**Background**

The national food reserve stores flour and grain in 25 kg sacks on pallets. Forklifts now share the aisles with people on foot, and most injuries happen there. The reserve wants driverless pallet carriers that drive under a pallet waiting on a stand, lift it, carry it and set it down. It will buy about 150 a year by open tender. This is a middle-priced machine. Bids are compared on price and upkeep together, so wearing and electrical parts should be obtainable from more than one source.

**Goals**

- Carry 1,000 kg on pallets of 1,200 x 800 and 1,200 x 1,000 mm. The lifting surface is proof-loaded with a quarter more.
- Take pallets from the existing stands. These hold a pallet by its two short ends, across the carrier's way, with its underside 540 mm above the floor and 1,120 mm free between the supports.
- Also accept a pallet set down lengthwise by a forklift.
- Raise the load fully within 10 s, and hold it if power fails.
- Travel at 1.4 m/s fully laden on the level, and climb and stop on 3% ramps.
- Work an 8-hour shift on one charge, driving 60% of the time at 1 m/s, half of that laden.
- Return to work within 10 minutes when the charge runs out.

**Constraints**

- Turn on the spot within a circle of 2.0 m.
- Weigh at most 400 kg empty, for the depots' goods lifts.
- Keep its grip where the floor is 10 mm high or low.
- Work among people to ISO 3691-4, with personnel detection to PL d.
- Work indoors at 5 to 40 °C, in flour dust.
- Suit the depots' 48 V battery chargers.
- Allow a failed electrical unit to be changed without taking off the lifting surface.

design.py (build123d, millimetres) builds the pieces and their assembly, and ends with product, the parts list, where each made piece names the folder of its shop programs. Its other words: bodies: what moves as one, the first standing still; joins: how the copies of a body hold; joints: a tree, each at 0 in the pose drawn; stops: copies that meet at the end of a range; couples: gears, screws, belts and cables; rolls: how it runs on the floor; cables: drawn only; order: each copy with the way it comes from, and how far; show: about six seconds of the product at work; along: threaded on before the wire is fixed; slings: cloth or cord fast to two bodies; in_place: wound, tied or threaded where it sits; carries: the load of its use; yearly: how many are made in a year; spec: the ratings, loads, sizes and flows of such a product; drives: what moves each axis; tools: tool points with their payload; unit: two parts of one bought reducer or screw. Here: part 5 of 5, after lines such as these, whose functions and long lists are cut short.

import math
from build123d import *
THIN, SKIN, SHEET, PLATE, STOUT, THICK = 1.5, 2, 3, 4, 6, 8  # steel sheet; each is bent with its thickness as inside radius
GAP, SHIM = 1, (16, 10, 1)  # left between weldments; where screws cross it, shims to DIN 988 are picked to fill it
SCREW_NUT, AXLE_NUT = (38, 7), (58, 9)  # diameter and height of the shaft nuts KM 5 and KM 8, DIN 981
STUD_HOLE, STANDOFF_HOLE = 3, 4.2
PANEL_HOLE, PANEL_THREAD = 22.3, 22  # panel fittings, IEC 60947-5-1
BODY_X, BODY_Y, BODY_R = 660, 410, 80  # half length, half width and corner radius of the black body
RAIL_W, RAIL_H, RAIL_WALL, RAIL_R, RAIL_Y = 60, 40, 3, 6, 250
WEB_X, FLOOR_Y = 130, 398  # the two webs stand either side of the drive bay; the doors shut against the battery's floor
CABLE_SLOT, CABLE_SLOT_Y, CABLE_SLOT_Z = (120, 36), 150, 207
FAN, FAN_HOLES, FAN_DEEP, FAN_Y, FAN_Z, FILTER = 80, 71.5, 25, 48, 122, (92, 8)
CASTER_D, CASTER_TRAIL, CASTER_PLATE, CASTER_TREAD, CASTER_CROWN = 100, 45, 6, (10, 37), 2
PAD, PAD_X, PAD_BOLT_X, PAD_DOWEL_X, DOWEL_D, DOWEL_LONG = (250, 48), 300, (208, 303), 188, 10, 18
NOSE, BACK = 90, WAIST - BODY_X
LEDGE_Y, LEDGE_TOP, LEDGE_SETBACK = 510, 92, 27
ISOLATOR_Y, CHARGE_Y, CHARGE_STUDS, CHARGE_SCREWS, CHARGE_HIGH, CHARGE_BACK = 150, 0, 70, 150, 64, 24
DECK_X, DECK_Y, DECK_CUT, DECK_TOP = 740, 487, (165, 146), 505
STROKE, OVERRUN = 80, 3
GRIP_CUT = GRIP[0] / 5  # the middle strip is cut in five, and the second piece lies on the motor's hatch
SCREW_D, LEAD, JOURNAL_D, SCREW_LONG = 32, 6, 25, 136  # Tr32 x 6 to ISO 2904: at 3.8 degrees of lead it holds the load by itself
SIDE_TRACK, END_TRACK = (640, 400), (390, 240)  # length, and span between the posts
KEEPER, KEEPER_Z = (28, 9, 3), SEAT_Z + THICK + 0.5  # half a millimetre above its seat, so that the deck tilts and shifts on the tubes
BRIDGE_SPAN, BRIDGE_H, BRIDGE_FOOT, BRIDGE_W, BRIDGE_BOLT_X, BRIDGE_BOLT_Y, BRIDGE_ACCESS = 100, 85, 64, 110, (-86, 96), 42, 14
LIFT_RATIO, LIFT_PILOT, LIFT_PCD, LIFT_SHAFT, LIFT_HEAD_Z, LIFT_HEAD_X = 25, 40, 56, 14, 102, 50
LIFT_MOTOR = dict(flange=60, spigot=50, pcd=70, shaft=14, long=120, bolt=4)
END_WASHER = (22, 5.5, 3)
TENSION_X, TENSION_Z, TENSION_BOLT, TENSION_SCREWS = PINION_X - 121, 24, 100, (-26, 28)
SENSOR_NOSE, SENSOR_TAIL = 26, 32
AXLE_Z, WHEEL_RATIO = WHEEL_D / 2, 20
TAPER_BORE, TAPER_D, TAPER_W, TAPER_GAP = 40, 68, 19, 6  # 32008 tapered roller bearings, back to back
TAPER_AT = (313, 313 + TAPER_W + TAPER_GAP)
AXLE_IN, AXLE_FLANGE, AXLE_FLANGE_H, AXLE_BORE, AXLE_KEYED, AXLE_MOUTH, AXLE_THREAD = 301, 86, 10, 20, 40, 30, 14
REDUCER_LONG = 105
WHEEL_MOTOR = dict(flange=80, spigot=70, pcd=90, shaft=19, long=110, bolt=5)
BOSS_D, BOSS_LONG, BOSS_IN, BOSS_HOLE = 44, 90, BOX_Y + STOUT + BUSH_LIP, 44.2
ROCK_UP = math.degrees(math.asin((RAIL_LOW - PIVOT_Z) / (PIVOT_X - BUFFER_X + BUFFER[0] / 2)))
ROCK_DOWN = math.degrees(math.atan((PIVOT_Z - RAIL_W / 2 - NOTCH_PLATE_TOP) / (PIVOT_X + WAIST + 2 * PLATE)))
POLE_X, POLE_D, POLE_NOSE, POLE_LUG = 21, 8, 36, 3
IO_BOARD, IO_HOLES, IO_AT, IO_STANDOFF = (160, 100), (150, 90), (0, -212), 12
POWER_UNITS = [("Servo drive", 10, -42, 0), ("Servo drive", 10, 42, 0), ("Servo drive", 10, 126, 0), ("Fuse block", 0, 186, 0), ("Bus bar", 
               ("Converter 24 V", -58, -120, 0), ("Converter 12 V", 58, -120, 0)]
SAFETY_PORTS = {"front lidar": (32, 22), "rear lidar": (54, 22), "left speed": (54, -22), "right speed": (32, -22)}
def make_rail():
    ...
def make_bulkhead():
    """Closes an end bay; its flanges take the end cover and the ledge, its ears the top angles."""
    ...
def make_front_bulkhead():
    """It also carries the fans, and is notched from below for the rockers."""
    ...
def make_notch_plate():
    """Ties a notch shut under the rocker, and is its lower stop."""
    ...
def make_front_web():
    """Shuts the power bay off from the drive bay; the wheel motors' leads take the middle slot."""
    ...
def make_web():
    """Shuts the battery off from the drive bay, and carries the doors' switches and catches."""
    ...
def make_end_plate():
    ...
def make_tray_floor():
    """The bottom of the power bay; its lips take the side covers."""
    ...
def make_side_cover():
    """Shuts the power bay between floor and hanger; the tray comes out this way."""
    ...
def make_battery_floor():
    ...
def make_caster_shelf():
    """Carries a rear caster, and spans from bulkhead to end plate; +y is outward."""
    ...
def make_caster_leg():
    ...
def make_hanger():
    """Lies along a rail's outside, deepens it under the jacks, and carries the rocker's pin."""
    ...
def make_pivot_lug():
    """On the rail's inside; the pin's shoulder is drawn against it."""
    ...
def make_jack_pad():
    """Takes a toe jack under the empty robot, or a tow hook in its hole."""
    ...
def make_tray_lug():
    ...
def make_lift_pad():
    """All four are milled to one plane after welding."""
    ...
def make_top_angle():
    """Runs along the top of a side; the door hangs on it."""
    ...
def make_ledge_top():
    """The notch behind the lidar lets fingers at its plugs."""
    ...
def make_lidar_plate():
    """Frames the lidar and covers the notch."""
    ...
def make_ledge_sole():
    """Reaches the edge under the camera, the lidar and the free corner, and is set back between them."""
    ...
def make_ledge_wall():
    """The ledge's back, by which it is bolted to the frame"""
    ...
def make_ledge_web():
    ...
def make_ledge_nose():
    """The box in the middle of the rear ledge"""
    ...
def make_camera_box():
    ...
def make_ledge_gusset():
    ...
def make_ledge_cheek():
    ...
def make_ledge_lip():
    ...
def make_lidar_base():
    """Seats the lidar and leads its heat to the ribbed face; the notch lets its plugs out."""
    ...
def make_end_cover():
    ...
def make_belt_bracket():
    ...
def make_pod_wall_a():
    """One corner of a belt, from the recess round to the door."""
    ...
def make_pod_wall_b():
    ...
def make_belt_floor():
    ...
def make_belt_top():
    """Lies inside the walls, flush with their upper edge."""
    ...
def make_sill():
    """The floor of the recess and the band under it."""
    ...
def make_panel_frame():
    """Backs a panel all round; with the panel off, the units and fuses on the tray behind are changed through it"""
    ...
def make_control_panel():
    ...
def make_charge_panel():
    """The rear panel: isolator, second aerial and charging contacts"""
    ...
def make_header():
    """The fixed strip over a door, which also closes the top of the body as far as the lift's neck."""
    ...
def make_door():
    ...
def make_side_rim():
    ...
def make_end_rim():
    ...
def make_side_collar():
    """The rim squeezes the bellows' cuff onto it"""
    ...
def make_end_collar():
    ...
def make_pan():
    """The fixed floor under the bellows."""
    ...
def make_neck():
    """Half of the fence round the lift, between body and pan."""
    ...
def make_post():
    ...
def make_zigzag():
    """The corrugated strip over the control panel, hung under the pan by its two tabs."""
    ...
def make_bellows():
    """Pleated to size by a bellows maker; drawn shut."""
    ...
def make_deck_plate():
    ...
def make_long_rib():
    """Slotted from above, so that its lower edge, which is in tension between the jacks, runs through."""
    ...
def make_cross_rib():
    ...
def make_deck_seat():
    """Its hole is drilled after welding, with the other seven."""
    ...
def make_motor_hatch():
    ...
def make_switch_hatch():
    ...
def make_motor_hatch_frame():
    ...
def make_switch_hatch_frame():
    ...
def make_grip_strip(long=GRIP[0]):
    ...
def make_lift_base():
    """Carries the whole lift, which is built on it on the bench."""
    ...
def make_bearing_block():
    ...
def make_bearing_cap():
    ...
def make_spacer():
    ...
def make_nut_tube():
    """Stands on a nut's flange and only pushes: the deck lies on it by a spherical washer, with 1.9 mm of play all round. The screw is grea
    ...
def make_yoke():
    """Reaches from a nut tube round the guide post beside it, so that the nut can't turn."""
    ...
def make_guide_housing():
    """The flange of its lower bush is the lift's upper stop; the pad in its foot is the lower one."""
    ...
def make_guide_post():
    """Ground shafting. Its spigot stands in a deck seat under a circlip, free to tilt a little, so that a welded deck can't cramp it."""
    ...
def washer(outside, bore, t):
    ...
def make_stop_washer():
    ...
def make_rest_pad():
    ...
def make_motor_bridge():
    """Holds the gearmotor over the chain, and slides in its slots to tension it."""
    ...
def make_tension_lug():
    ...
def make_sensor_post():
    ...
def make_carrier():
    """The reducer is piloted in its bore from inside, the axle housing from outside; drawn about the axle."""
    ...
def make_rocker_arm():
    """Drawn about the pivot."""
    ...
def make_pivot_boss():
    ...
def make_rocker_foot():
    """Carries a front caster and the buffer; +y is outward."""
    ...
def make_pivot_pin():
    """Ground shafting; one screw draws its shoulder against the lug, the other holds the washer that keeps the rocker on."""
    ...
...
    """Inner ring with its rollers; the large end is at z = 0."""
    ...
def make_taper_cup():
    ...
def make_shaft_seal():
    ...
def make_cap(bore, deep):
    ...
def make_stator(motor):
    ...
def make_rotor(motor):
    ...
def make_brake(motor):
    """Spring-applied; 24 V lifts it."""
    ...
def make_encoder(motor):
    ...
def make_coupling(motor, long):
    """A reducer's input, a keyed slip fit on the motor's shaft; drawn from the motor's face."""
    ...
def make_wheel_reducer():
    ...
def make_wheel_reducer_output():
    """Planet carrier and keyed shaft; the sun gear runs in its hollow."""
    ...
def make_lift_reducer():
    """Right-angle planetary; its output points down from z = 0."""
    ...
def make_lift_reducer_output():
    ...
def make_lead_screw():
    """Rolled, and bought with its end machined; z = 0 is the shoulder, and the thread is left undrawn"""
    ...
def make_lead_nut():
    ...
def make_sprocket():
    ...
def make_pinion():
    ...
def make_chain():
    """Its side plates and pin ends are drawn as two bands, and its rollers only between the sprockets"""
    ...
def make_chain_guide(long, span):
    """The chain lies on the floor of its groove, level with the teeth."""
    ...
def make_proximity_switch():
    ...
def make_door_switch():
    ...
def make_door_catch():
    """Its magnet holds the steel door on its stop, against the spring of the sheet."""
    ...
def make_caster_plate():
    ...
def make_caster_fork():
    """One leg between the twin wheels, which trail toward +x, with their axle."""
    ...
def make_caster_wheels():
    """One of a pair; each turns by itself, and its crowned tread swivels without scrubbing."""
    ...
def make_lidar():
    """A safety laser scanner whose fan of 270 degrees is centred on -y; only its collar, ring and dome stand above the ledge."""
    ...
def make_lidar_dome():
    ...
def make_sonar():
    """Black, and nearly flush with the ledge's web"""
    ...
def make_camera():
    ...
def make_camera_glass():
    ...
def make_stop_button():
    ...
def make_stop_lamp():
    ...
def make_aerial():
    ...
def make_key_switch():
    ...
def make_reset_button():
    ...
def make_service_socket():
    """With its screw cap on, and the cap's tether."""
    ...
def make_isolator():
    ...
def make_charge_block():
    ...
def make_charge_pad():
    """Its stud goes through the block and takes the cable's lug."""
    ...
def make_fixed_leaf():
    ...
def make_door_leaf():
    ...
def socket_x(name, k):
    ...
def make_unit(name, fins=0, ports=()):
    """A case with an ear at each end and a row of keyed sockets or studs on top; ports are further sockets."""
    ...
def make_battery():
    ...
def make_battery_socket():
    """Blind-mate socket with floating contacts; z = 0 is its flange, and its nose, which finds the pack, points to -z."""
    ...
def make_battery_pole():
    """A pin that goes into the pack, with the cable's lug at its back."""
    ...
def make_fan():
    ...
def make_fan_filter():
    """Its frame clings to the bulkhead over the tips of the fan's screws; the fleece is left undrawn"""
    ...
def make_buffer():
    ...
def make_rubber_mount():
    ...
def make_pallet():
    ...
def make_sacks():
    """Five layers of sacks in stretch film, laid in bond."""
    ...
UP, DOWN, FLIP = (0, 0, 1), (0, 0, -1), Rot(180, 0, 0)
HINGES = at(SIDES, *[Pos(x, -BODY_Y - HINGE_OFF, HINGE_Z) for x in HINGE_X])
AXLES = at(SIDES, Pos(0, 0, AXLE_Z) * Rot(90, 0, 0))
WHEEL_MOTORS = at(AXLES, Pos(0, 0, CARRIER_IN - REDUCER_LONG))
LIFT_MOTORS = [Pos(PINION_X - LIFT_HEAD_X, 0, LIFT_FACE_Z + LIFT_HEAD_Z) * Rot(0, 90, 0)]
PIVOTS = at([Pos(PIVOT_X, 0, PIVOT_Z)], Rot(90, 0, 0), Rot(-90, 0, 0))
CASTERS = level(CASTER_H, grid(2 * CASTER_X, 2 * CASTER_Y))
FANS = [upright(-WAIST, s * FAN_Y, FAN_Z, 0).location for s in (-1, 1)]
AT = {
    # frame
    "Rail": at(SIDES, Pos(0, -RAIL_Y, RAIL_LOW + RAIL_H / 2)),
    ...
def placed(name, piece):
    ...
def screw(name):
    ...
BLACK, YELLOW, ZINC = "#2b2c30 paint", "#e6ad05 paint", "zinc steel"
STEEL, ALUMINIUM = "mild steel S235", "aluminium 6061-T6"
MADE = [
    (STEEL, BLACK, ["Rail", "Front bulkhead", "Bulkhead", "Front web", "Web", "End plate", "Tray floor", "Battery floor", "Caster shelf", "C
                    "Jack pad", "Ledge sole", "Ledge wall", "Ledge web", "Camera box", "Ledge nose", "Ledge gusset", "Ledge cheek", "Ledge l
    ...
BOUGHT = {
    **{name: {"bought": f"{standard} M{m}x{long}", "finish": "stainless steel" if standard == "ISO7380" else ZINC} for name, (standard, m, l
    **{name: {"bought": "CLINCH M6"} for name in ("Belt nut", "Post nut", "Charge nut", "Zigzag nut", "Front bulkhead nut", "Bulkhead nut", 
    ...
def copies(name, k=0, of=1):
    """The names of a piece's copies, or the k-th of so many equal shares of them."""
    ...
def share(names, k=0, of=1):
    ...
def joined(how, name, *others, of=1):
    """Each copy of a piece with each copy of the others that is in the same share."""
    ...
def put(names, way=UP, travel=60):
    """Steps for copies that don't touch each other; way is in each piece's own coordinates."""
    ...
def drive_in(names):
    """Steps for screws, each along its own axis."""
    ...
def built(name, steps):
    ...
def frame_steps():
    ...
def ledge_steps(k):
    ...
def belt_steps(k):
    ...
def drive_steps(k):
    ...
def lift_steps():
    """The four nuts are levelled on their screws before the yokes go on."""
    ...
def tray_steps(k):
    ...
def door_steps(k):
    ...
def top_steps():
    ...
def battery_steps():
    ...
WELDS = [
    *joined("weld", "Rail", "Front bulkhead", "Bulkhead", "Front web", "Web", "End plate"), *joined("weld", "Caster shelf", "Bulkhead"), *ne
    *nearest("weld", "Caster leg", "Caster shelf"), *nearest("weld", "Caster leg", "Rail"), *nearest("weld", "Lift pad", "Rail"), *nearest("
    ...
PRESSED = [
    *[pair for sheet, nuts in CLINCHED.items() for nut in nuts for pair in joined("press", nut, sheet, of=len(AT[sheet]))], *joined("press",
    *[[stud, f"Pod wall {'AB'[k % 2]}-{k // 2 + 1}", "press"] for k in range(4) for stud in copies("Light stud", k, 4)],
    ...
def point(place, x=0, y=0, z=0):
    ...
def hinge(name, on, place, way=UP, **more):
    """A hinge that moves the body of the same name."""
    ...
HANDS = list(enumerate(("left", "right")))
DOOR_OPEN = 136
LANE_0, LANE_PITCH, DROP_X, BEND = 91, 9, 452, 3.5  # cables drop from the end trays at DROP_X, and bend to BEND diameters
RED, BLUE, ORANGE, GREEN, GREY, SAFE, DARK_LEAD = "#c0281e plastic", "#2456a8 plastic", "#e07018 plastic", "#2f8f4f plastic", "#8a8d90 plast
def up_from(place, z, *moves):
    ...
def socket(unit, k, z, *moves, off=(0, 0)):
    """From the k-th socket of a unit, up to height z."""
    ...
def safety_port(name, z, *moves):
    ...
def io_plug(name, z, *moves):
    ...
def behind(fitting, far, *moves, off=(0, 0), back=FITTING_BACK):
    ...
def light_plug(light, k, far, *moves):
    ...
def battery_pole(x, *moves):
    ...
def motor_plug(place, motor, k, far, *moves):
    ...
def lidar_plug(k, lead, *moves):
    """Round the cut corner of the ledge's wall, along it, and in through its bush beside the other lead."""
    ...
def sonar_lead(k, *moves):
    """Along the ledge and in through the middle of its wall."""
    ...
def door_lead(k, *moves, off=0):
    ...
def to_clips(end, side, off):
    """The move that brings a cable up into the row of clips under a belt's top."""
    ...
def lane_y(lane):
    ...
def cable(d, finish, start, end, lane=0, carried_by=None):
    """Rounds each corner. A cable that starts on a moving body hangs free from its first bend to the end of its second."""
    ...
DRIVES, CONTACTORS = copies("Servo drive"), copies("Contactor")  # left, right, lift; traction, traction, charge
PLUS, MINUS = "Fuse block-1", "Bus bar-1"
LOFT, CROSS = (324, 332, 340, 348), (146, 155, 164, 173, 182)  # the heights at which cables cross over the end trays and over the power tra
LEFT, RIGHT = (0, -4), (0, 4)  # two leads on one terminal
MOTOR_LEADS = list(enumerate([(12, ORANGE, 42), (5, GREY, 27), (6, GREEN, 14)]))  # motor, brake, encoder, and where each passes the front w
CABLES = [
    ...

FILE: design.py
    cable(8, RED, socket(CONTACTORS[1], 2, LOFT[2] - 2), socket(PLUS, 5, CROSS[0]), 10),
    cable(8, BLUE, battery_pole(POLE_X + 4.5), socket(MINUS, 3, CROSS[1]), 12),
    cable(3, RED, socket(CONTACTORS[1], 0, 308, dict(y=-20), dict(x=590, y=-20), off=(0, -6)), socket("Service fuse-2", 0, 290)),
    cable(3, RED, socket("Service fuse-2", 1, 284), socket("Precharge resistor-1", 0, 284)),
    cable(3, RED, socket("Precharge resistor-1", 1, 284), socket("Service fuse-3", 0, 284)),
    cable(3, RED, socket("Service fuse-3", 1, 284, dict(x=595), dict(y=60), dict(y=40, z=308)), socket(CONTACTORS[1], 2, 308, off=(6, 0))),
    *[cable(6, RED, socket(PLUS, k, CROSS[k]), socket(drive, 0, CROSS[k], off=(3.5, 0))) for k, drive in enumerate(DRIVES[::-1])],
    *[cable(6, BLUE, socket(MINUS, k, CROSS[k] + 1, dict(x=-386, y=200 - 20 * k), dict(y=POWER_UNITS[2 - k][2])), socket(drive, 0, CROSS[k] + 1, off=(-3.5, 0)))
      for k, drive in enumerate(DRIVES[::-1])],
    cable(5, RED, socket(PLUS, 4, 138), socket("Brake chopper-1", 1, 138)),
    cable(5, BLUE, socket(MINUS, 5, 130, dict(x=-195, y=268), dict(x=-275)), socket("Brake chopper-1", 0, 130)),
    # 48 V charge and service
    cable(7, RED, behind("Charge block-1", 35, dict(y=-250, z=LOFT[0]), dict(x=566.5), off=(-CHARGE_STUDS / 2, 0), back=CHARGE_BACK), socket("Charge diode-1", 2, LOFT[0])),
    cable(7, RED, socket("Charge diode-1", 0, LOFT[0]), socket(CONTACTORS[2], 0, LOFT[0])),
    cable(7, RED, socket(CONTACTORS[2], 2, LOFT[1], dict(x=592, y=10), dict(y=110), dict(x=560, y=160)), socket("Charge fuse-1", 1, LOFT[1])),
    cable(7, RED, socket("Charge fuse-1", 0, LOFT[0]), socket(CONTACTORS[0], 2, LOFT[0], off=(-3, 6))),
    cable(7, BLUE, behind("Charge block-1", 40, dict(y=-130, z=LOFT[2]), dict(x=DROP_X), dict(y=100), off=(CHARGE_STUDS / 2, 0), back=CHARGE_BACK), battery_pole(POLE_X - 4.5), 9),
    cable(4, RED, socket(CONTACTORS[0], 2, 310, off=(5, 6)), socket("Service fuse-1", 1, 310)),
    cable(4, RED, socket("Service fuse-1", 0, 290), socket("Converter 24 V-1", 0, CROSS[4], dict(x=-362, y=100), off=(-3, 3)), 11),
    cable(4, BLUE, socket(MINUS, 4, 120, dict(x=-255, y=201), dict(x=-360), dict(y=0, z=135)), socket("Converter 24 V-1", 0, 135, off=(3, 3))),
    cable(5, GREY, socket("Converter 24 V-1", 0, 130, dict(x=-330, y=-150), dict(x=-275), off=(0, -4)), socket("Converter 12 V-1", 0, 130)),
    # motors, brakes and encoders
    *[cable(d, finish, motor_plug(WHEEL_MOTORS[i], WHEEL_MOTOR, k, 56, dict(x=-62, y=side * y)), socket(DRIVES[i], 6 - k, CABLE_SLOT_Z, dict(x=-WEB_X - 15, y=side * y))[:2 + bool(k)],
            carried_by=f"{hand} rocker") for (i, hand), side in zip(HANDS, (-1, 1)) for k, (d, finish, y) in MOTOR_LEADS],
    *[cable(min(d, 10), finish, motor_plug(LIFT_MOTORS[0], LIFT_MOTOR, k, 40, dict(z=295)), socket(DRIVES[2], 6 - k, 228)) for k, (d, finish, _) in MOTOR_LEADS],
    *[cable(4, DARK_LEAD, behind(f"Proximity switch-{k + 1}", 20, dict(x=330 - 10 * k), dict(z=228), back=SENSOR_TAIL), socket(DRIVES[2], 3, CROSS[0], off=off), k) for k, off in ((1, LEFT), (2, RIGHT))],
    # 24 V and 12 V
    cable(5, GREY, socket("Converter 24 V-1", 1, CROSS[0]), io_plug("supply", CROSS[0])),
    cable(5, GREY, socket("Converter 24 V-1", 2, CROSS[0]), socket("Safety controller-1", 5, LOFT[1], off=LEFT), -7),
    cable(6, GREY, socket("Converter 12 V-1", 1, CROSS[2], dict(x=-275, y=-100)), socket("Computer-1", 1, LOFT[0]), -3),
    cable(5, GREY, socket("Converter 12 V-1", 2, CROSS[3], dict(y=-85), dict(x=-398), dict(y=20)), socket("Ethernet switch-1", 4, 300), 3),
    # stop circuit
    cable(6, SAFE, socket("Safety controller-1", 0, LOFT[0]), behind("Stop button-1", 45, off=LEFT)),
    cable(6, SAFE, behind("Stop button-1", 22, to_clips(-1, -1, -4), off=RIGHT), behind("Stop button-2", 22, to_clips(-1, 1, -4), off=RIGHT)),
    cable(6, SAFE, behind("Stop button-2", 50, dict(x=-520, y=240, z=LOFT[0]), off=LEFT), behind("Stop button-3", 50, dict(x=490, y=250, z=LOFT[0]), dict(x=480, y=190), off=LEFT), 6),
    cable(6, SAFE, behind("Stop button-3", 22, to_clips(1, 1, -4), off=RIGHT), behind("Stop button-4", 22, to_clips(1, -1, -4))),
    cable(4, SAFE, door_lead(1, dict(z=CROSS[2]), off=-4), door_lead(0, dict(z=CROSS[2]), off=4)),
    cable(4, SAFE, door_lead(0, dict(x=112, y=-300, z=CROSS[0]), off=-4), socket("Safety controller-1", 7, 312, dict(x=-480, y=-199)), -12),
    cable(7, SAFE, safety_port("front lidar", LOFT[1], dict(x=-500, y=-70)), lidar_plug(0, "safety", dict(z=190), dict(x=-DROP_X, y=-40), dict(z=LOFT[1]))),
    cable(7, SAFE, safety_port("rear lidar", LOFT[2] + 2, dict(x=8 - DROP_X, y=-60)), lidar_plug(1, "safety", dict(z=CABLE_SLOT_Z), dict(x=572, y=lane_y(7))), 7),
    cable(5, SAFE, safety_port("left speed", LOFT[0] - 2), socket(DRIVES[0], 3, CROSS[0]), -9),
    cable(5, SAFE, safety_port("right speed", LOFT[3]), socket(DRIVES[1], 3, CROSS[1]), -6),
    *[cable(3, SAFE, sonar_lead(k, dict(x=end * (DROP_X + 14)), dict(z=258 + 8 * (k % 2)), dict(y=socket_x("Sonar unit", 2 + k % 2) - RAIL_Y), dict(z=300)),
            socket(f"Sonar unit-{k // 2 + 1}", 2 + k % 2, 300)) for k, end in enumerate((-1, -1, 1, 1))],
    cable(5, SAFE, socket("Sonar unit-2", 1, 312, dict(x=DROP_X)), socket("Sonar unit-1", 1, 312, dict(x=-DROP_X)), -10),
    cable(5, SAFE, socket("Sonar unit-1", 0, LOFT[1], dict(x=-498)), socket("Safety controller-1", 8, LOFT[1])),
    cable(5, SAFE, socket("Safety controller-1", 1, LOFT[3]), behind("Key switch-1", 22, dict(x=-600, y=80, z=LOFT[3]))),
    cable(5, SAFE, socket("Safety controller-1", 2, LOFT[2]), behind("Reset button-1", 35, dict(x=-585, y=-40, z=LOFT[2]))),
    cable(5, SAFE, socket("Safety controller-1", 3, LOFT[3]), socket("Computer-1", 4, LOFT[3])),
    cable(6, SAFE, socket("Safety controller-1", 4, LOFT[2]), socket(DRIVES[0], 1, CROSS[0], off=LEFT), -5),
    *[cable(6, SAFE, socket(a, 1, 142, off=RIGHT), socket(b, 1, 142, off=LEFT)) for a, b in zip(DRIVES, DRIVES[1:])],
    cable(6, SAFE, socket("Safety controller-1", 6, LOFT[0] - 2), socket(CONTACTORS[1], 1, LOFT[3], off=LEFT), -8),
    cable(5, SAFE, socket(CONTACTORS[1], 1, 314, off=RIGHT), socket(CONTACTORS[0], 1, 314)),
    # data
    cable(5, GREEN, socket("Computer-1", 2, LOFT[0]), socket(DRIVES[0], 2, CROSS[0], off=LEFT), -2),
    *[cable(5, GREEN, socket(a, 2, 140, off=RIGHT), socket(b, 2, 140, off=LEFT)) for a, b in zip(DRIVES, DRIVES[1:])],
    cable(5, GREEN, socket(DRIVES[2], 2, CROSS[0], off=RIGHT), battery_pole(0, dict(y=190, z=196)), 8),
    cable(5, GREEN, socket("Computer-1", 3, LOFT[0]), io_plug("bus", CROSS[1] + 3), -1),
    cable(6, GREEN, socket("Computer-1", 9, LOFT[0]), socket("Ethernet switch-1", 1, LOFT[0])),
    cable(6, GREEN, socket("Ethernet switch-1", 2, 312), lidar_plug(0, "Ethernet", dict(z=CABLE_SLOT_Z), dict(x=-DROP_X), dict(z=312))),
    cable(6, GREEN, socket("Ethernet switch-1", 3, 304), lidar_plug(1, "Ethernet", dict(z=CABLE_SLOT_Z), dict(x=560, y=lane_y(5))), 5),
    cable(6, GREEN, socket("Ethernet switch-1", 0, LOFT[1], dict(y=-40)), behind("Service socket-1", 25)),
    cable(5, GREY, socket("Safety controller-1", 5, LOFT[0] - 4, dict(x=-572, y=-134), off=RIGHT), behind("Service socket-2", 40)),
    cable(5, DARK_LEAD, socket("Computer-1", 6, LOFT[0]), behind("Camera-1", 100, dict(z=CABLE_SLOT_Z), dict(x=-DROP_X), dict(z=LOFT[0]), back=LEDGE_SETBACK)),
    cable(3, DARK_LEAD, socket("Computer-1", 8, LOFT[2]), behind("Aerial-1", 25, dict(x=-605, y=170, z=LOFT[2]))),
    cable(3, DARK_LEAD, socket("Computer-1", 0, LOFT[0]), behind("Aerial-2", 60), -4),
    # the IO board's inputs and outputs
    cable(4, DARK_LEAD, behind("Proximity switch-1", 20, dict(x=330), dict(z=245), back=SENSOR_TAIL), io_plug("chain", CROSS[1]), -5),
    cable(4, DARK_LEAD, socket("Charge diode-1", 1, 300), io_plug("dock", CROSS[1]), -6),
    cable(4, DARK_LEAD, socket(CONTACTORS[2], 1, 312, off=RIGHT), io_plug("mirror", CROSS[1]), -7),
    *[cable(3, DARK_LEAD, up_from(FANS[k] * Pos(0, FAN / 2, FAN_DEEP / 2) * Rot(-90, 0, 0), 176 + 5 * k, dict(x=-398 + 5 * k, y=-200)), io_plug(f"fan {k + 1}", 120)) for k in (0, 1)],
    cable(4, GREY, io_plug("buzzer", CROSS[2]), socket("Buzzer-1", 0, 295), -3),
    cable(4, GREY, io_plug("charge", CROSS[2]), socket(CONTACTORS[2], 1, 318, off=LEFT), -9),
    cable(3, GREY, io_plug("front lights", CROSS[2], dict(x=-390, y=-240)), light_plug(4, 0, 25, dict(y=420, z=290)), 8),
    cable(3, GREY, io_plug("rear lights", 138), light_plug(8, 0, 25, dict(y=-420, z=290)), -11),
    *[cable(3, GREY, light_plug(light, 1, 30), light_plug(light - 1, 0, 30)) for light in (2, 4, 6, 8)],
    *[cable(3, GREY, light_plug(light, 1, 70, to_clips(end, -end, 4)), light_plug(light - 1, 0, 70, to_clips(end, end, 4))) for light, end in ((3, -1), (7, 1))],
]

if __name__ == "__main__":
    assembly = Compound(children=[
        *placed("Rail", make_rail()),  # Rail
        *placed("Front bulkhead", make_front_bulkhead()),  # Front bulkhead
        *placed("Bulkhead", make_bulkhead()),  # Bulkhead
        *placed("Front web", make_front_web()),  # Front web
        *placed("Web", make_web()),  # Web
        *placed("End plate", make_end_plate()),  # End plate
        *placed("Tray floor", make_tray_floor()),  # Tray floor
        *placed("Battery floor", make_battery_floor()),  # Battery floor
        *placed("Caster shelf", make_caster_shelf()),  # Caster shelf
        *placed("Caster leg", make_caster_leg()),  # Caster leg
        *placed("Lift pad", make_lift_pad()),  # Lift pad
        *placed("Hanger", make_hanger()),  # Hanger
        *placed("Pivot lug", make_pivot_lug()),  # Pivot lug
        *placed("Jack pad", make_jack_pad()),  # Jack pad
        *placed("Top angle", make_top_angle()),  # Top angle
        *placed("Tray lug", make_tray_lug()),  # Tray lug
        *placed("Front bulkhead nut", make_clinch_nut(6)),  # Front bulkhead nut
        *placed("Bulkhead nut", make_clinch_nut(6)),  # Bulkhead nut
        *placed("End plate nut", make_clinch_nut(6)),  # End plate nut
        *placed("Angle nut", make_clinch_nut(6)),  # Angle nut
        *placed("Tray floor nut", make_clinch_nut(6)),  # Tray floor nut
        *placed("Battery floor nut", make_clinch_nut(6)),  # Battery floor nut
        *placed("Runner nut", make_clinch_nut(5)),  # Runner nut
        *placed("Floor nut", make_clinch_nut(4)),  # Floor nut
        *placed("Lip nut", make_clinch_nut(5)),  # Lip nut
        *placed("Side cover", make_side_cover()),  # Side cover
        *placed("Side cover screw", screw("Side cover screw")),  # Side cover screw
        *placed("Grommet", make_grommet(PLATE)),  # Grommet
        *placed("Web grommet", make_grommet(SHEET)),  # Web grommet
        *placed("Ledge sole", make_ledge_sole()),  # Ledge sole
        *placed("Ledge wall", make_ledge_wall()),  # Ledge wall
        *placed("Ledge web", make_ledge_web()),  # Ledge web
        *placed("Camera box", make_camera_box()),  # Camera box
        *placed("Ledge nose", make_ledge_nose()),  # Ledge nose
        *placed("Ledge gusset", make_ledge_gusset()),  # Ledge gusset
        *placed("Ledge cheek", make_ledge_cheek()),  # Ledge cheek
        *placed("Ledge lip", make_ledge_lip()),  # Ledge lip
        *placed("Ledge top", make_ledge_top()),  # Ledge top
        *placed("Ledge screw", screw("Ledge screw")),  # Ledge screw
        *placed("Ledge nut", make_clinch_nut(8)),  # Ledge nut
        *placed("Ledge shim", washer(*SHIM)),  # Ledge shim
        *placed("Cable bush", make_cable_bush()),  # Cable bush
        *placed("Lidar base", make_lidar_base()),  # Lidar base
        *placed("Lidar", make_lidar()),  # Lidar
        *placed("Lidar dome", make_lidar_dome()),  # Lidar dome
        *placed("Lidar screw", screw("Lidar screw")),  # Lidar screw
        *placed("Lidar plate", make_lidar_plate()),  # Lidar plate
        *placed("Lidar plate screw", screw("Lidar plate screw")),  # Lidar plate screw
        *placed("Sonar", make_sonar()),  # Sonar
        *placed("Camera", make_camera()),  # Camera
        *placed("Camera glass", make_camera_glass()),  # Camera glass
        *placed("Camera screw", screw("Camera screw")),  # Camera screw
        *placed("End cover", make_end_cover()),  # End cover
        *placed("Cover screw", screw("Cover screw")),  # Cover screw
        *placed("Belt floor", make_belt_floor()),  # Belt floor
        *placed("Pod wall A", make_pod_wall_a()),  # Pod wall A
        *placed("Pod wall B", make_pod_wall_b()),  # Pod wall B
        *placed("Sill", make_sill()),  # Sill
        *placed("Panel frame", make_panel_frame()),  # Panel frame
        *placed("Frame nut", make_clinch_nut(4)),  # Frame nut
        *placed("Panel screw", screw("Panel screw")),  # Panel screw
        *placed("Cable clip", make_cable_clip()),  # Cable clip
        *placed("Control panel", make_control_panel()),  # Control panel
        *placed("Charge panel", make_charge_panel()),  # Charge panel
        *placed("Belt top", make_belt_top()),  # Belt top
        *placed("Belt nut", make_clinch_nut(6)),  # Belt nut
        *placed("Post nut", make_clinch_nut(6)),  # Post nut
        *placed("Belt bracket", make_belt_bracket()),  # Belt bracket
        *placed("Belt screw", screw("Belt screw")),  # Belt screw
        *placed("Bracket screw", screw("Bracket screw")),  # Bracket screw
        *placed("Top screw", screw("Top screw")),  # Top screw
        *placed("Light stud", make_pin(STUD_HOLE, 10)),  # Light stud
        *placed("Lens", make_lens()),  # Lens
        *placed("Light board", make_light_board()),  # Light board
        *placed("Light nut", make_nut(3, 5.5, 4)),  # Light nut
        *placed("Stop button", make_stop_button()),  # Stop button
        *placed("Stop lamp", make_stop_lamp()),  # Stop lamp
        *placed("Stop nut", make_nut(PANEL_THREAD, 27, 6)),  # Stop nut
        *placed("Aerial", make_aerial()),  # Aerial
        *placed("Key switch", make_key_switch()),  # Key switch
        *placed("Reset button", make_reset_button()),  # Reset button
        *placed("Service socket", make_service_socket()),  # Service socket
        *placed("Isolator", make_isolator()),  # Isolator
        *placed("Control nut", make_nut(PANEL_THREAD, 27, 6)),  # Control nut
        *placed("Rear panel nut", make_nut(PANEL_THREAD, 27, 6)),  # Rear panel nut
        *placed("Isolator nut", make_clinch_nut(4)),  # Isolator nut
        *placed("Isolator screw", screw("Isolator screw")),  # Isolator screw
        *placed("Charge block", make_charge_block()),  # Charge block
        *placed("Charge pad", make_charge_pad()),  # Charge pad
        *placed("Charge nut", make_clinch_nut(6)),  # Charge nut
        *placed("Charge screw", screw("Charge screw")),  # Charge screw
        *placed("Header", make_header()),  # Header
        *placed("Header screw", screw("Header screw")),  # Header screw
        *placed("Door", make_door()),  # Door
        *placed("Door nut", make_clinch_nut(4)),  # Door nut
        *placed("Fixed leaf", make_fixed_leaf()),  # Fixed leaf
        *placed("Door leaf", make_door_leaf()),  # Door leaf
        *placed("Door screw", screw("Door screw")),  # Door screw
        *placed("Hinge screw", screw("Hinge screw")),  # Hinge screw
        *placed("Door switch", make_door_switch()),  # Door switch
        *placed("Door catch", make_door_catch()),  # Door catch
        *placed("Door switch screw", screw("Door switch screw")),  # Door switch screw
        *placed("Post", make_post()),  # Post
        *placed("Post screw", screw("Post screw")),  # Post screw
        *placed("Pan", make_pan()),  # Pan
        *placed("Neck", make_neck()),  # Neck
        *placed("Zigzag", make_zigzag()),  # Zigzag
        *placed("Zigzag nut", make_clinch_nut(6)),  # Zigzag nut
        *placed("Zigzag screw", screw("Zigzag screw")),  # Zigzag screw
        *placed("Side collar", make_side_collar()),  # Side collar
        *placed("End collar", make_end_collar()),  # End collar
        *placed("Side collar nut", make_clinch_nut(6)),  # Side collar nut
        *placed("End collar nut", make_clinch_nut(6)),  # End collar nut
        *placed("Side rim", make_side_rim()),  # Side rim
        *placed("End rim", make_end_rim()),  # End rim
        *placed("Rim screw", screw("Rim screw")),  # Rim screw
        *placed("Bellows", make_bellows()),  # Bellows
        *placed("Deck plate", make_deck_plate()),  # Deck plate
        *placed("Long rib", make_long_rib()),  # Long rib
        *placed("Cross rib", make_cross_rib()),  # Cross rib
        *placed("Deck seat", make_deck_seat()),  # Deck seat
        *placed("Deck plug", make_cap(BRIDGE_ACCESS, 5)),  # Deck plug
        *placed("Grip strip", make_grip_strip()),  # Grip strip
        *placed("Short grip strip", make_grip_strip(GRIP_CUT - 2)),  # Short grip strip
        *placed("Motor hatch frame", make_motor_hatch_frame()),  # Motor hatch frame
        *placed("Switch hatch frame", make_switch_hatch_frame()),  # Switch hatch frame
        *placed("Motor hatch", make_motor_hatch()),  # Motor hatch
        *placed("Switch hatch", make_switch_hatch()),  # Switch hatch
        *placed("Hatch screw", screw("Hatch screw")),  # Hatch screw
        *placed("Conical seat", make_conical_seat()),  # Conical seat
        *placed("Spherical washer", make_spherical_washer()),  # Spherical washer
        *placed("Keeper washer", washer(*KEEPER)),  # Keeper washer
        *placed("Deck screw", screw("Deck screw")),  # Deck screw
        *placed("Circlip", make_circlip()),  # Circlip
        *placed("Lift base", make_lift_base()),  # Lift base
        *placed("Dowel", make_pin(DOWEL_D, DOWEL_LONG)),  # Dowel
        *placed("Base screw", screw("Base screw")),  # Base screw
        *placed("Bearing block", make_bearing_block()),  # Bearing block
        *placed("Block screw", screw("Block screw")),  # Block screw
        *placed("Thrust inner", make_thrust_inner()),  # Thrust inner
        *placed("Thrust outer", make_thrust_outer()),  # Thrust outer
        *placed("Bearing cap", make_bearing_cap()),  # Bearing cap
        *placed("Cap screw", screw("Cap screw")),  # Cap screw
        *placed("Lead screw", make_lead_screw()),  # Lead screw
        *placed("Lead nut", make_lead_nut()),  # Lead nut
        *placed("Screw key", make_key(JOURNAL_D)),  # Screw key

        *placed("Sprocket", make_sprocket()),  # Sprocket
        *placed("Spacer", make_spacer()),  # Spacer
        *placed("Screw lock nut", make_lock_nut(JOURNAL_D, *SCREW_NUT)),  # Screw lock nut
        *placed("Nut tube", make_nut_tube()),  # Nut tube
        *placed("Flange screw", screw("Flange screw")),  # Flange screw
        *placed("Yoke", make_yoke()),  # Yoke
        *placed("Yoke screw", screw("Yoke screw")),  # Yoke screw
        *placed("Guide housing", make_guide_housing()),  # Guide housing
        *placed("Guide screw", screw("Guide screw")),  # Guide screw
        *placed("Guide bush", make_flanged_bush()),  # Guide bush
        *placed("Guide post", make_guide_post()),  # Guide post
        *placed("Stop washer", make_stop_washer()),  # Stop washer
        *placed("Stop screw", screw("Stop screw")),  # Stop screw
        *placed("Rest pad", make_rest_pad()),  # Rest pad
        *placed("Motor bridge", make_motor_bridge()),  # Motor bridge
        *placed("Bridge screw", screw("Bridge screw")),  # Bridge screw
        *placed("Lift reducer", make_lift_reducer()),  # Lift reducer
        *placed("Lift reducer output", make_lift_reducer_output()),  # Lift reducer output
        *placed("Lift reducer input", make_coupling(LIFT_MOTOR, LIFT_HEAD_X - 8.6)),  # Lift reducer input
        *placed("Lift reducer screw", screw("Lift reducer screw")),  # Lift reducer screw
        *placed("Lift stator", make_stator(LIFT_MOTOR)),  # Lift stator
        *placed("Lift rotor", make_rotor(LIFT_MOTOR)),  # Lift rotor
        *placed("Lift motor key", make_key(LIFT_MOTOR["shaft"])),  # Lift motor key
        *placed("Lift brake", make_brake(LIFT_MOTOR)),  # Lift brake
        *placed("Lift encoder", make_encoder(LIFT_MOTOR)),  # Lift encoder
        *placed("Lift motor screw", screw("Lift motor screw")),  # Lift motor screw
        *placed("Pinion", make_pinion()),  # Pinion
        *placed("Pinion key", make_key(LIFT_SHAFT)),  # Pinion key
        *placed("Pinion washer", washer(*END_WASHER)),  # Pinion washer
        *placed("Pinion screw", screw("Pinion screw")),  # Pinion screw
        *placed("Guide spacer", make_hex_spacer()),  # Guide spacer
        *placed("Side chain guide", make_chain_guide(*SIDE_TRACK)),  # Side chain guide
        *placed("End chain guide", make_chain_guide(*END_TRACK)),  # End chain guide
        *placed("Chain guide screw", screw("Chain guide screw")),  # Chain guide screw
        *placed("Chain", make_chain()),  # Chain
        *placed("Tension lug", make_tension_lug()),  # Tension lug
        *placed("Tension bolt", make_hex_bolt(8, TENSION_BOLT, 13, 5.3)),  # Tension bolt
        *placed("Lug nut", make_clinch_nut(8)),  # Lug nut
        *placed("Tension nut", make_nut(8, 13, 6.8)),  # Tension nut
        *placed("Lug screw", screw("Lug screw")),  # Lug screw
        *placed("Sensor post", make_sensor_post()),  # Sensor post
        *placed("Proximity switch", make_proximity_switch()),  # Proximity switch
        *placed("Switch nut", make_nut(12, 18, 6)),  # Switch nut
        *placed("Carrier", make_carrier()),  # Carrier
        *placed("Rocker arm", make_rocker_arm()),  # Rocker arm
        *placed("Pivot boss", make_pivot_boss()),  # Pivot boss
        *placed("Rocker foot", make_rocker_foot()),  # Rocker foot
        *placed("Pivot bush", make_flanged_bush()),  # Pivot bush
        *placed("Pivot pin", make_pivot_pin()),  # Pivot pin
        *placed("Pivot washer", make_stop_washer()),  # Pivot washer
        *placed("Pivot screw", screw("Pivot screw")),  # Pivot screw
        *placed("Buffer", make_buffer()),  # Buffer
        *placed("Notch plate", make_notch_plate()),  # Notch plate
        *placed("Notch screw", screw("Notch screw")),  # Notch screw
        *placed("Axle housing", make_axle_housing()),  # Axle housing
        *placed("Taper cone", make_taper_cone()),  # Taper cone
        *placed("Taper cup", make_taper_cup()),  # Taper cup
        *placed("Shaft seal", make_shaft_seal()),  # Shaft seal
        *placed("Axle", make_axle()),  # Axle
        *placed("Axle lock nut", make_lock_nut(TAPER_BORE, *AXLE_NUT)),  # Axle lock nut
        *placed("Hub cap", make_cap(AXLE_MOUTH, 10)),  # Hub cap
        *placed("Wheel hub", make_wheel_hub()),  # Wheel hub
        *placed("Tyre", make_tyre()),  # Tyre
        *placed("Wheel screw", screw("Wheel screw")),  # Wheel screw
        *placed("Housing screw", screw("Housing screw")),  # Housing screw
        *placed("Wheel reducer", make_wheel_reducer()),  # Wheel reducer
        *placed("Wheel reducer output", make_wheel_reducer_output()),  # Wheel reducer output
        *placed("Wheel reducer input", make_coupling(WHEEL_MOTOR, REDUCER_LONG - 41)),  # Wheel reducer input
        *placed("Axle key", make_key(AXLE_BORE)),  # Axle key
        *placed("Wheel stator", make_stator(WHEEL_MOTOR)),  # Wheel stator
        *placed("Wheel rotor", make_rotor(WHEEL_MOTOR)),  # Wheel rotor
        *placed("Wheel motor key", make_key(WHEEL_MOTOR["shaft"])),  # Wheel motor key
        *placed("Wheel brake", make_brake(WHEEL_MOTOR)),  # Wheel brake
        *placed("Wheel encoder", make_encoder(WHEEL_MOTOR)),  # Wheel encoder
        *placed("Wheel motor screw", screw("Wheel motor screw")),  # Wheel motor screw
        *placed("Caster plate", make_caster_plate()),  # Caster plate
        *placed("Caster fork", make_caster_fork()),  # Caster fork
        *placed("Caster wheels", make_caster_wheels()),  # Caster wheels
        *placed("Caster screw", screw("Caster screw")),  # Caster screw
        *placed("Runner", make_runner()),  # Runner
        *placed("Runner screw", screw("Runner screw")),  # Runner screw
        *placed("Battery guide", make_battery_guide()),  # Battery guide
        *placed("Battery guide screw", screw("Battery guide screw")),  # Battery guide screw
        *placed("Battery", make_battery()),  # Battery
        *placed("Battery stop", make_battery_stop()),  # Battery stop
        *placed("Battery latch", make_battery_latch()),  # Battery latch
        *placed("Thumb screw", make_thumb_screw()),  # Thumb screw
        *placed("Battery stop screw", screw("Battery stop screw")),  # Battery stop screw
        *placed("Battery socket", make_battery_socket()),  # Battery socket
        *placed("Battery pole", make_battery_pole()),  # Battery pole
        *placed("Plug nut", make_clinch_nut(5)),  # Plug nut
        *placed("Plug screw", screw("Plug screw")),  # Plug screw
        *placed("Fan", make_fan()),  # Fan
        *placed("Fan screw", screw("Fan screw")),  # Fan screw
        *placed("Fan filter", make_fan_filter()),  # Fan filter
        *placed("Rubber mount", make_rubber_mount()),  # Rubber mount
        *placed("Power tray", make_power_tray()),  # Power tray
        *placed("Control tray", make_control_tray()),  # Control tray
        *placed("Switch tray", make_switch_tray()),  # Switch tray
        *placed("Tray screw", screw("Tray screw")),  # Tray screw
        *placed("Tray nut", make_clinch_nut(4)),  # Tray nut
        *placed("Unit screw", screw("Unit screw")),  # Unit screw
        *placed("Knurled screw", make_knurled_screw()),  # Knurled screw
        *placed("Servo drive", make_unit("Servo drive", fins=4)),  # Servo drive
        *placed("Fuse block", make_unit("Fuse block")),  # Fuse block
        *placed("Bus bar", make_unit("Bus bar")),  # Bus bar
        *placed("Brake chopper", make_unit("Brake chopper")),  # Brake chopper
        *placed("Converter 24 V", make_unit("Converter 24 V", fins=2)),  # Converter 24 V
        *placed("Converter 12 V", make_unit("Converter 12 V", fins=2)),  # Converter 12 V
        *placed("Computer", make_unit("Computer", fins=6)),  # Computer
        *placed("Ethernet switch", make_unit("Ethernet switch")),  # Ethernet switch
        *placed("Safety controller", make_unit("Safety controller", ports=SAFETY_PORTS.values())),  # Safety controller
        *placed("Sonar unit", make_unit("Sonar unit")),  # Sonar unit
        *placed("Buzzer", make_unit("Buzzer")),  # Buzzer
        *placed("Main fuse", make_unit("Main fuse")),  # Main fuse
        *placed("Contactor", make_unit("Contactor")),  # Contactor
        *placed("Precharge resistor", make_unit("Precharge resistor")),  # Precharge resistor
        *placed("Service fuse", make_unit("Service fuse")),  # Service fuse
        *placed("Charge fuse", make_unit("Charge fuse")),  # Charge fuse
        *placed("Charge diode", make_unit("Charge diode")),  # Charge diode
        *placed("Standoff", washer(STANDOFF_HOLE, 3, IO_STANDOFF)),  # Standoff
        *placed("IO board", make_io_board()),  # IO board
        *placed("Board screw", screw("Board screw")),  # Board screw
        *placed("Pallet", make_pallet()),  # Pallet
        *placed("Sacks", make_sacks()),  # Sacks
    ])

product = {
    "name": "Under-ride pallet lifter, 1000 kg",
    "yearly": 150,
    "pieces": {**{name: {"folder": name.lower().replace(" ", "_"), "material": material, "finish": finish} for material, finish, names in MADE for name in names},
               "Pivot washer": {"folder": "stop_washer", "material": STEEL, "finish": ZINC}, **BOUGHT},
    "bodies": {
        "frame": share(["Rail"]),
        "deck": share(["Deck plate", "Long rib", "Cross rib", "Deck seat", "Motor hatch frame", "Switch hatch frame", "Motor hatch", "Switch hatch", "Hatch screw", "Deck plug", "Grip strip", "Short grip strip", "Conical seat", "Spherical washer", "Keeper washer", "Deck screw", "Circlip", "Nut tube",
                       "Lead nut", "Flange screw", "Yoke", "Yoke screw", "Guide post", "Stop washer", "Stop screw", "Pallet", "Sacks"])
                + share(["Side collar", "End collar", "Side collar nut", "End collar nut", "Side rim", "End rim", "Rim screw"], 1, 2),
        **{f"screw {k + 1}": share(["Lead screw", "Screw key", "Sprocket", "Spacer", "Thrust inner", "Screw lock nut"], k, 4) for k in range(4)},
        "pinion": share(["Lift reducer output", "Pinion", "Pinion key", "Pinion washer", "Pinion screw"]),
        "lift rotor": share(["Lift rotor", "Lift motor key", "Lift reducer input"]),
        **{f"{hand} rocker": share(["Carrier", "Rocker arm", "Pivot boss", "Rocker foot", "Pivot bush", "Buffer", "Axle housing", "Taper cup", "Shaft seal", "Housing screw", "Wheel reducer",
                                    "Wheel stator", "Wheel brake", "Wheel encoder", "Wheel motor screw"], k, 2) + share(["Caster plate", "Caster screw"], k, 4) for k, hand in HANDS},
        **{f"{hand} wheel": share(["Axle", "Taper cone", "Axle lock nut", "Hub cap", "Wheel hub", "Tyre", "Wheel screw", "Wheel reducer output", "Axle key"], k, 2) for k, hand in HANDS},
        **{f"{hand} rotor": share(["Wheel rotor", "Wheel motor key", "Wheel reducer input"], k, 2) for k, hand in HANDS},
        **{f"swivel {k + 1}": copies("Caster fork", k, 4) for k in range(4)},
        **{f"caster wheel {k + 1}": copies("Caster wheels", k, 8) for k in range(8)},
        **{f"{hand} door": share(["Door", "Door nut", "Door leaf", "Door screw"], k, 2) for k, hand in HANDS},
    },
    # welds are MIG; the belts' seams are TIG-welded and dressed
    "joins": [*WELDS, *PRESSED, *joined("overmould", "Tyre", "Wheel hub", of=2), *joined("glue", "Rest pad", "Lift base"), *joined("glue", "Grip strip", "Deck plate"),
              *[[copy, "Motor hatch-1" if k == 1 else "Deck plate-1", "glue"] for k, copy in enumerate(copies("Short grip strip"))],
              *joined("glue", "Cable clip", "Belt top", of=2), *joined("glue", "Sonar", "Ledge web", of=2), *joined("magnet", "Fan filter", "Front bulkhead"),
              *joined("snap", "Circlip", "Guide post", of=4), *joined("rests", "Pallet", "Grip strip"),
              # the pallet's lower boards miss the second and fourth of the short strips
              *[["Pallet-1", copy, "rests"] for copy in copies("Short grip strip")[::2]], ["Sacks-1", "Pallet-1", "rests"]],
    "joints": [
        {"name": "lift", "type": "slide", "on": "frame", "moves": "deck", "at": [0, 0, DECK_TOP], "axis": UP, "range": [0, STROKE + OVERRUN]},
        *[hinge(f"screw {k + 1}", "frame", AT["Thrust inner"][2 * k + 1]) for k in range(4)],
        hinge("pinion", "frame", AT["Lift reducer"][0]),
        hinge("lift rotor", "frame", LIFT_MOTORS[0]),
        *[hinge(f"{hand} rocker", "frame", Pos(*point(PIVOTS[k], z=BOSS_IN + BOSS_LONG / 2)), (0, 1, 0), range=[-ROCK_DOWN, ROCK_UP], holds_by="load") for k, hand in HANDS],
        *[hinge(f"{hand} wheel", f"{hand} rocker", Pos(*point(AXLES[k], z=TAPER_AT[1])), (0, -1, 0)) for k, hand in HANDS],
        *[hinge(f"{hand} rotor", f"{hand} rocker", Pos(*point(WHEEL_MOTORS[k])), (0, -1, 0)) for k, hand in HANDS],
        *[hinge(f"swivel {k + 1}", on, CASTERS[k] * Pos(0, 0, -25)) for k, on in enumerate(("left rocker", "right rocker", "frame", "frame"))],
        *[hinge(f"caster wheel {k + 1}", f"swivel {k // 2 + 1}", Pos(*point(place, z=sum(CASTER_TREAD) / 2)), (0, -1, 0)) for k, place in enumerate(AT["Caster wheels"])],
        # all three hinges hold a door, with 8.4 N m against its 5.4; only the first is named
        # A hand hooks behind the lip, which is free along the front half, and opens it with 30 N once the catch lets go.
        *[hinge(f"{hand} door", "frame", HINGES[3 * k], (-1, 0, 0), range=[0, DOOR_OPEN], holds_by=[f"Fixed leaf-{3 * k + 1}", f"Door leaf-{3 * k + 1}"]) for k, hand in HANDS],
    ],
    "stops": [
        {"joint": "lift", "at": 0, "between": ["Stop washer-1", "Rest pad-1"]},
        {"joint": "lift", "at": STROKE + OVERRUN, "between": ["Stop washer-1", "Guide bush-1"]},
        *[{"joint": f"{hand} rocker", "at": ROCK_UP, "between": [f"Buffer-{k + 1}", f"Rail-{k + 1}"]} for k, hand in HANDS],
        *[{"joint": f"{hand} rocker", "at": -ROCK_DOWN, "between": [f"Rocker arm-{k + 1}", f"Notch plate-{k + 1}"]} for k, hand in HANDS],
        *[{"joint": f"{hand} door", "at": 0, "between": [f"Door-{k + 1}", "Battery floor-1"]} for k, hand in HANDS],
    ],
    "couples": [
        *[{"follows": f"screw {k + 1}", "drive": "lift", "ratio": -360 / LEAD, "between": [f"Lead screw-{k + 1}", f"Lead nut-{k + 1}"], "unit": True} for k in range(4)],
        # the one chain turns all four screws; it is coupled to the first, and the others follow the deck
        {"follows": "pinion", "drive": "screw 1", "between": ["Pinion-1", "Sprocket-1"], "belt": "Chain-1", "crossed": True},
        {"follows": "lift rotor", "drive": "pinion", "ratio": LIFT_RATIO, "between": ["Lift reducer input-1", "Lift reducer output-1"], "unit": True},
        *[{"follows": f"{hand} rotor", "drive": f"{hand} wheel", "ratio": WHEEL_RATIO, "between": [f"Wheel reducer input-{k + 1}", f"Wheel reducer output-{k + 1}"], "unit": True} for k, hand in HANDS],
    ],
    # Wheels: 3.2 N m x 20 x 0.9, and the reducer's 120 N m at the peak. Laden, each carries 3 kN, so its brake's 800 N doesn't skid it down to a friction of 0.27.
    # Lift: 1.91 N m x 25 x 0.9 x 24 / 20 x 0.95 on a 6 mm lead at an efficiency of 0.38 is 19.5 kN, which the drive holds to 15 kN, and to 20 kN at the peak.
    "drives": [
        *[{"joint": f"{hand} wheel", "by": [f"Wheel stator-{k + 1}", f"Wheel rotor-{k + 1}"], "rated": 57, "peak": 120, "speed": 900, "brake": True} for k, hand in HANDS],
        {"joint": "lift", "by": ["Lift stator-1", "Lift rotor-1"], "rated": 15000, "peak": 20000, "speed": 10, "brake": True},
    ],
    "tools": [{"on": "Deck plate-1", "at": [0, 0, DECK_TOP], "payload_kg": 1000}],
    "rolls": {"along": [-1, 0, 0], "wheels": [*[[f"{hand} wheel", f"Tyre-{k + 1}"] for k, hand in HANDS], *[[f"caster wheel {k + 1}", f"Caster wheels-{k + 1}"] for k in range(8)]]},
    "slings": [["Bellows-1", "frame", "deck"]],
    # Rails
    #   48 V traction, 80 A, 150 A peak: battery, main fuse beside it, isolator, contactors 1 and 2 in series, fuse block and minus bar; 16 mm2
    #     from the fuse block: 40 A and 6 mm2 to each wheel's drive, 25 A and 6 mm2 to the lift's, 30 A and 4 mm2 to the brake chopper, which takes what a full pack refuses
    #     the precharge resistor bridges contactor 2, with a 10 A fuse at each end; 1.5 mm2
    #   48 V charge, 40 A: charging contacts, diode, contactor 3, 50 A fuse, the isolator's output; 10 mm2; the diode keeps the contacts dead even if the contactor welds
    #   48 V service, 10 A: the isolator's output, service fuse, both converters; 2.5 mm2
    #   24 V, 8 A: its converter feeds the IO board (3 A fuse) and the safety controller with the lidars and sonar units, the drives' logic, brakes and contactor coils;
    #     with a flat battery the second service socket takes 24 V from outside, and the key lifts the brakes
    #   12 V, 10 A: its converter feeds the computer and the Ethernet switch; 5 V, 0.9 A: the computer's USB feeds the camera
    # Drivers and inputs
    #   left, right and lift motor (25, 25 and 16 A; 60, 60 and 33 A peak): servo drives 1, 2 and 3, each by an orange motor cable (4 x 4 mm2, the lift's 4 x 2.5),
    #     a grey brake and a green encoder cable; the lift's two end switches go straight to its drive
    #   four stop buttons, two door switches and two sonar units, each set in series on two channels, key switch and reset button: the safety controller, by the yellow cables;
    #     on any of them, or when the computer's heartbeat fails, it drops contactors 1 and 2 and the drives' safe torque off, and the brakes fall in
    #   two lidars, safety laser scanners on opposite corners, watch all round for people, 120 mm over the floor: the safety controller, each by a yellow cable of 17 cores
    #     with its 24 V (1 A fuse), its two OSSDs, which stop the robot as a stop button does, and five pairs that choose its protective field
    #   both wheels' safety encoders, looped through drives 1 and 2: the safety controller, by two yellow cables; it chooses the fields by the wheels' speeds and senses:
    #     0.5 m ahead at a crawl to 2.6 m at the top speed, which the drives limit safely, 0.25 m at the sides, and the whole swept circle for a turn on the spot
    #   two sonars at each end back the lidars up for 2 m ahead, against glass and what hangs over the scan plane
    #   drives and battery: the computer's CAN bus; the lidars' scans for navigation, and the first service socket: Ethernet switch; camera and aerials: computer
    #   the switch that watches the chain, the diode's charger signal and the mirror contact of contactor 3: the IO board's inputs;
    #     two fans, buzzer, two chains of four lights and the coil of contactor 3: its outputs, run over RS-485
    # Cores, lugs, plugs and the ties along each lane are left undrawn
    "cables": CABLES,
    "order": [
        *frame_steps(), *ledge_steps(0), *ledge_steps(1),
        # grommets are squeezed into their holes
        *[{"put": [copy], "in_place": "opened"} for copy in share(["Grommet", "Web grommet", "Cable bush"])],
        *put(share(["Door switch", "Door catch"]), (1, 0, 0)), *drive_in("Door switch screw"), *put("Fan", travel=40), *drive_in("Fan screw"), *put("Fan filter", travel=20),
        *put("Rubber mount", travel=20), *battery_steps(), *tray_steps(0),
        *[{"put": [cover], "from": [0, side, 0], "travel": 150} for cover, side in zip(copies("Side cover"), (-1, 1))], *drive_in("Side cover screw"), *drive_steps(0), *drive_steps(1),
        *[{"put": share(["Caster plate", "Caster fork", "Caster wheels"], k, 4), "from": DOWN, "travel": 150} for k in range(4)], *drive_in("Caster screw"),
        *tray_steps(1), *tray_steps(2), *lift_steps(),
        *belt_steps(0), *belt_steps(1), *put("Header"), *drive_in("Header screw"), *top_steps(),
        *put("Battery", (0, -1, 0), 620), *built("latch", put("Battery latch") + put("Thumb screw", travel=12)), {"put": ["@latch"], "path": [[0, 0, 10], [0, -120, 0]]},
        *door_steps(0), *door_steps(1), *put("Pallet"), *put("Sacks"),
    ],
    "show": [{"light": True, "seconds": 0.5}, {"move": {"lift": STROKE}, "seconds": 2}, {"move": {"roll": 900}, "seconds": 2.5}, {"move": {"lift": 0}, "seconds": 1.5}],
    "carries": [{"on": ["Deck plate-1"], "newtons": 9810}],
    # A shift: 150 W for the electronics, and driving at 1 m/s for 60% of the time, half of it laden, 100 W more; the pack's usable 2.07 kWh last 8.3 hours.
    "spec": {"size": [2 * (BODY_X + NOSE), 2 * LEDGE_Y, None], "grams": 300000, "volts": 48, "run_hours": 8,
             "loads": [{"on": "Deck plate-1", "newtons": 12260, "way": DOWN}]},
}
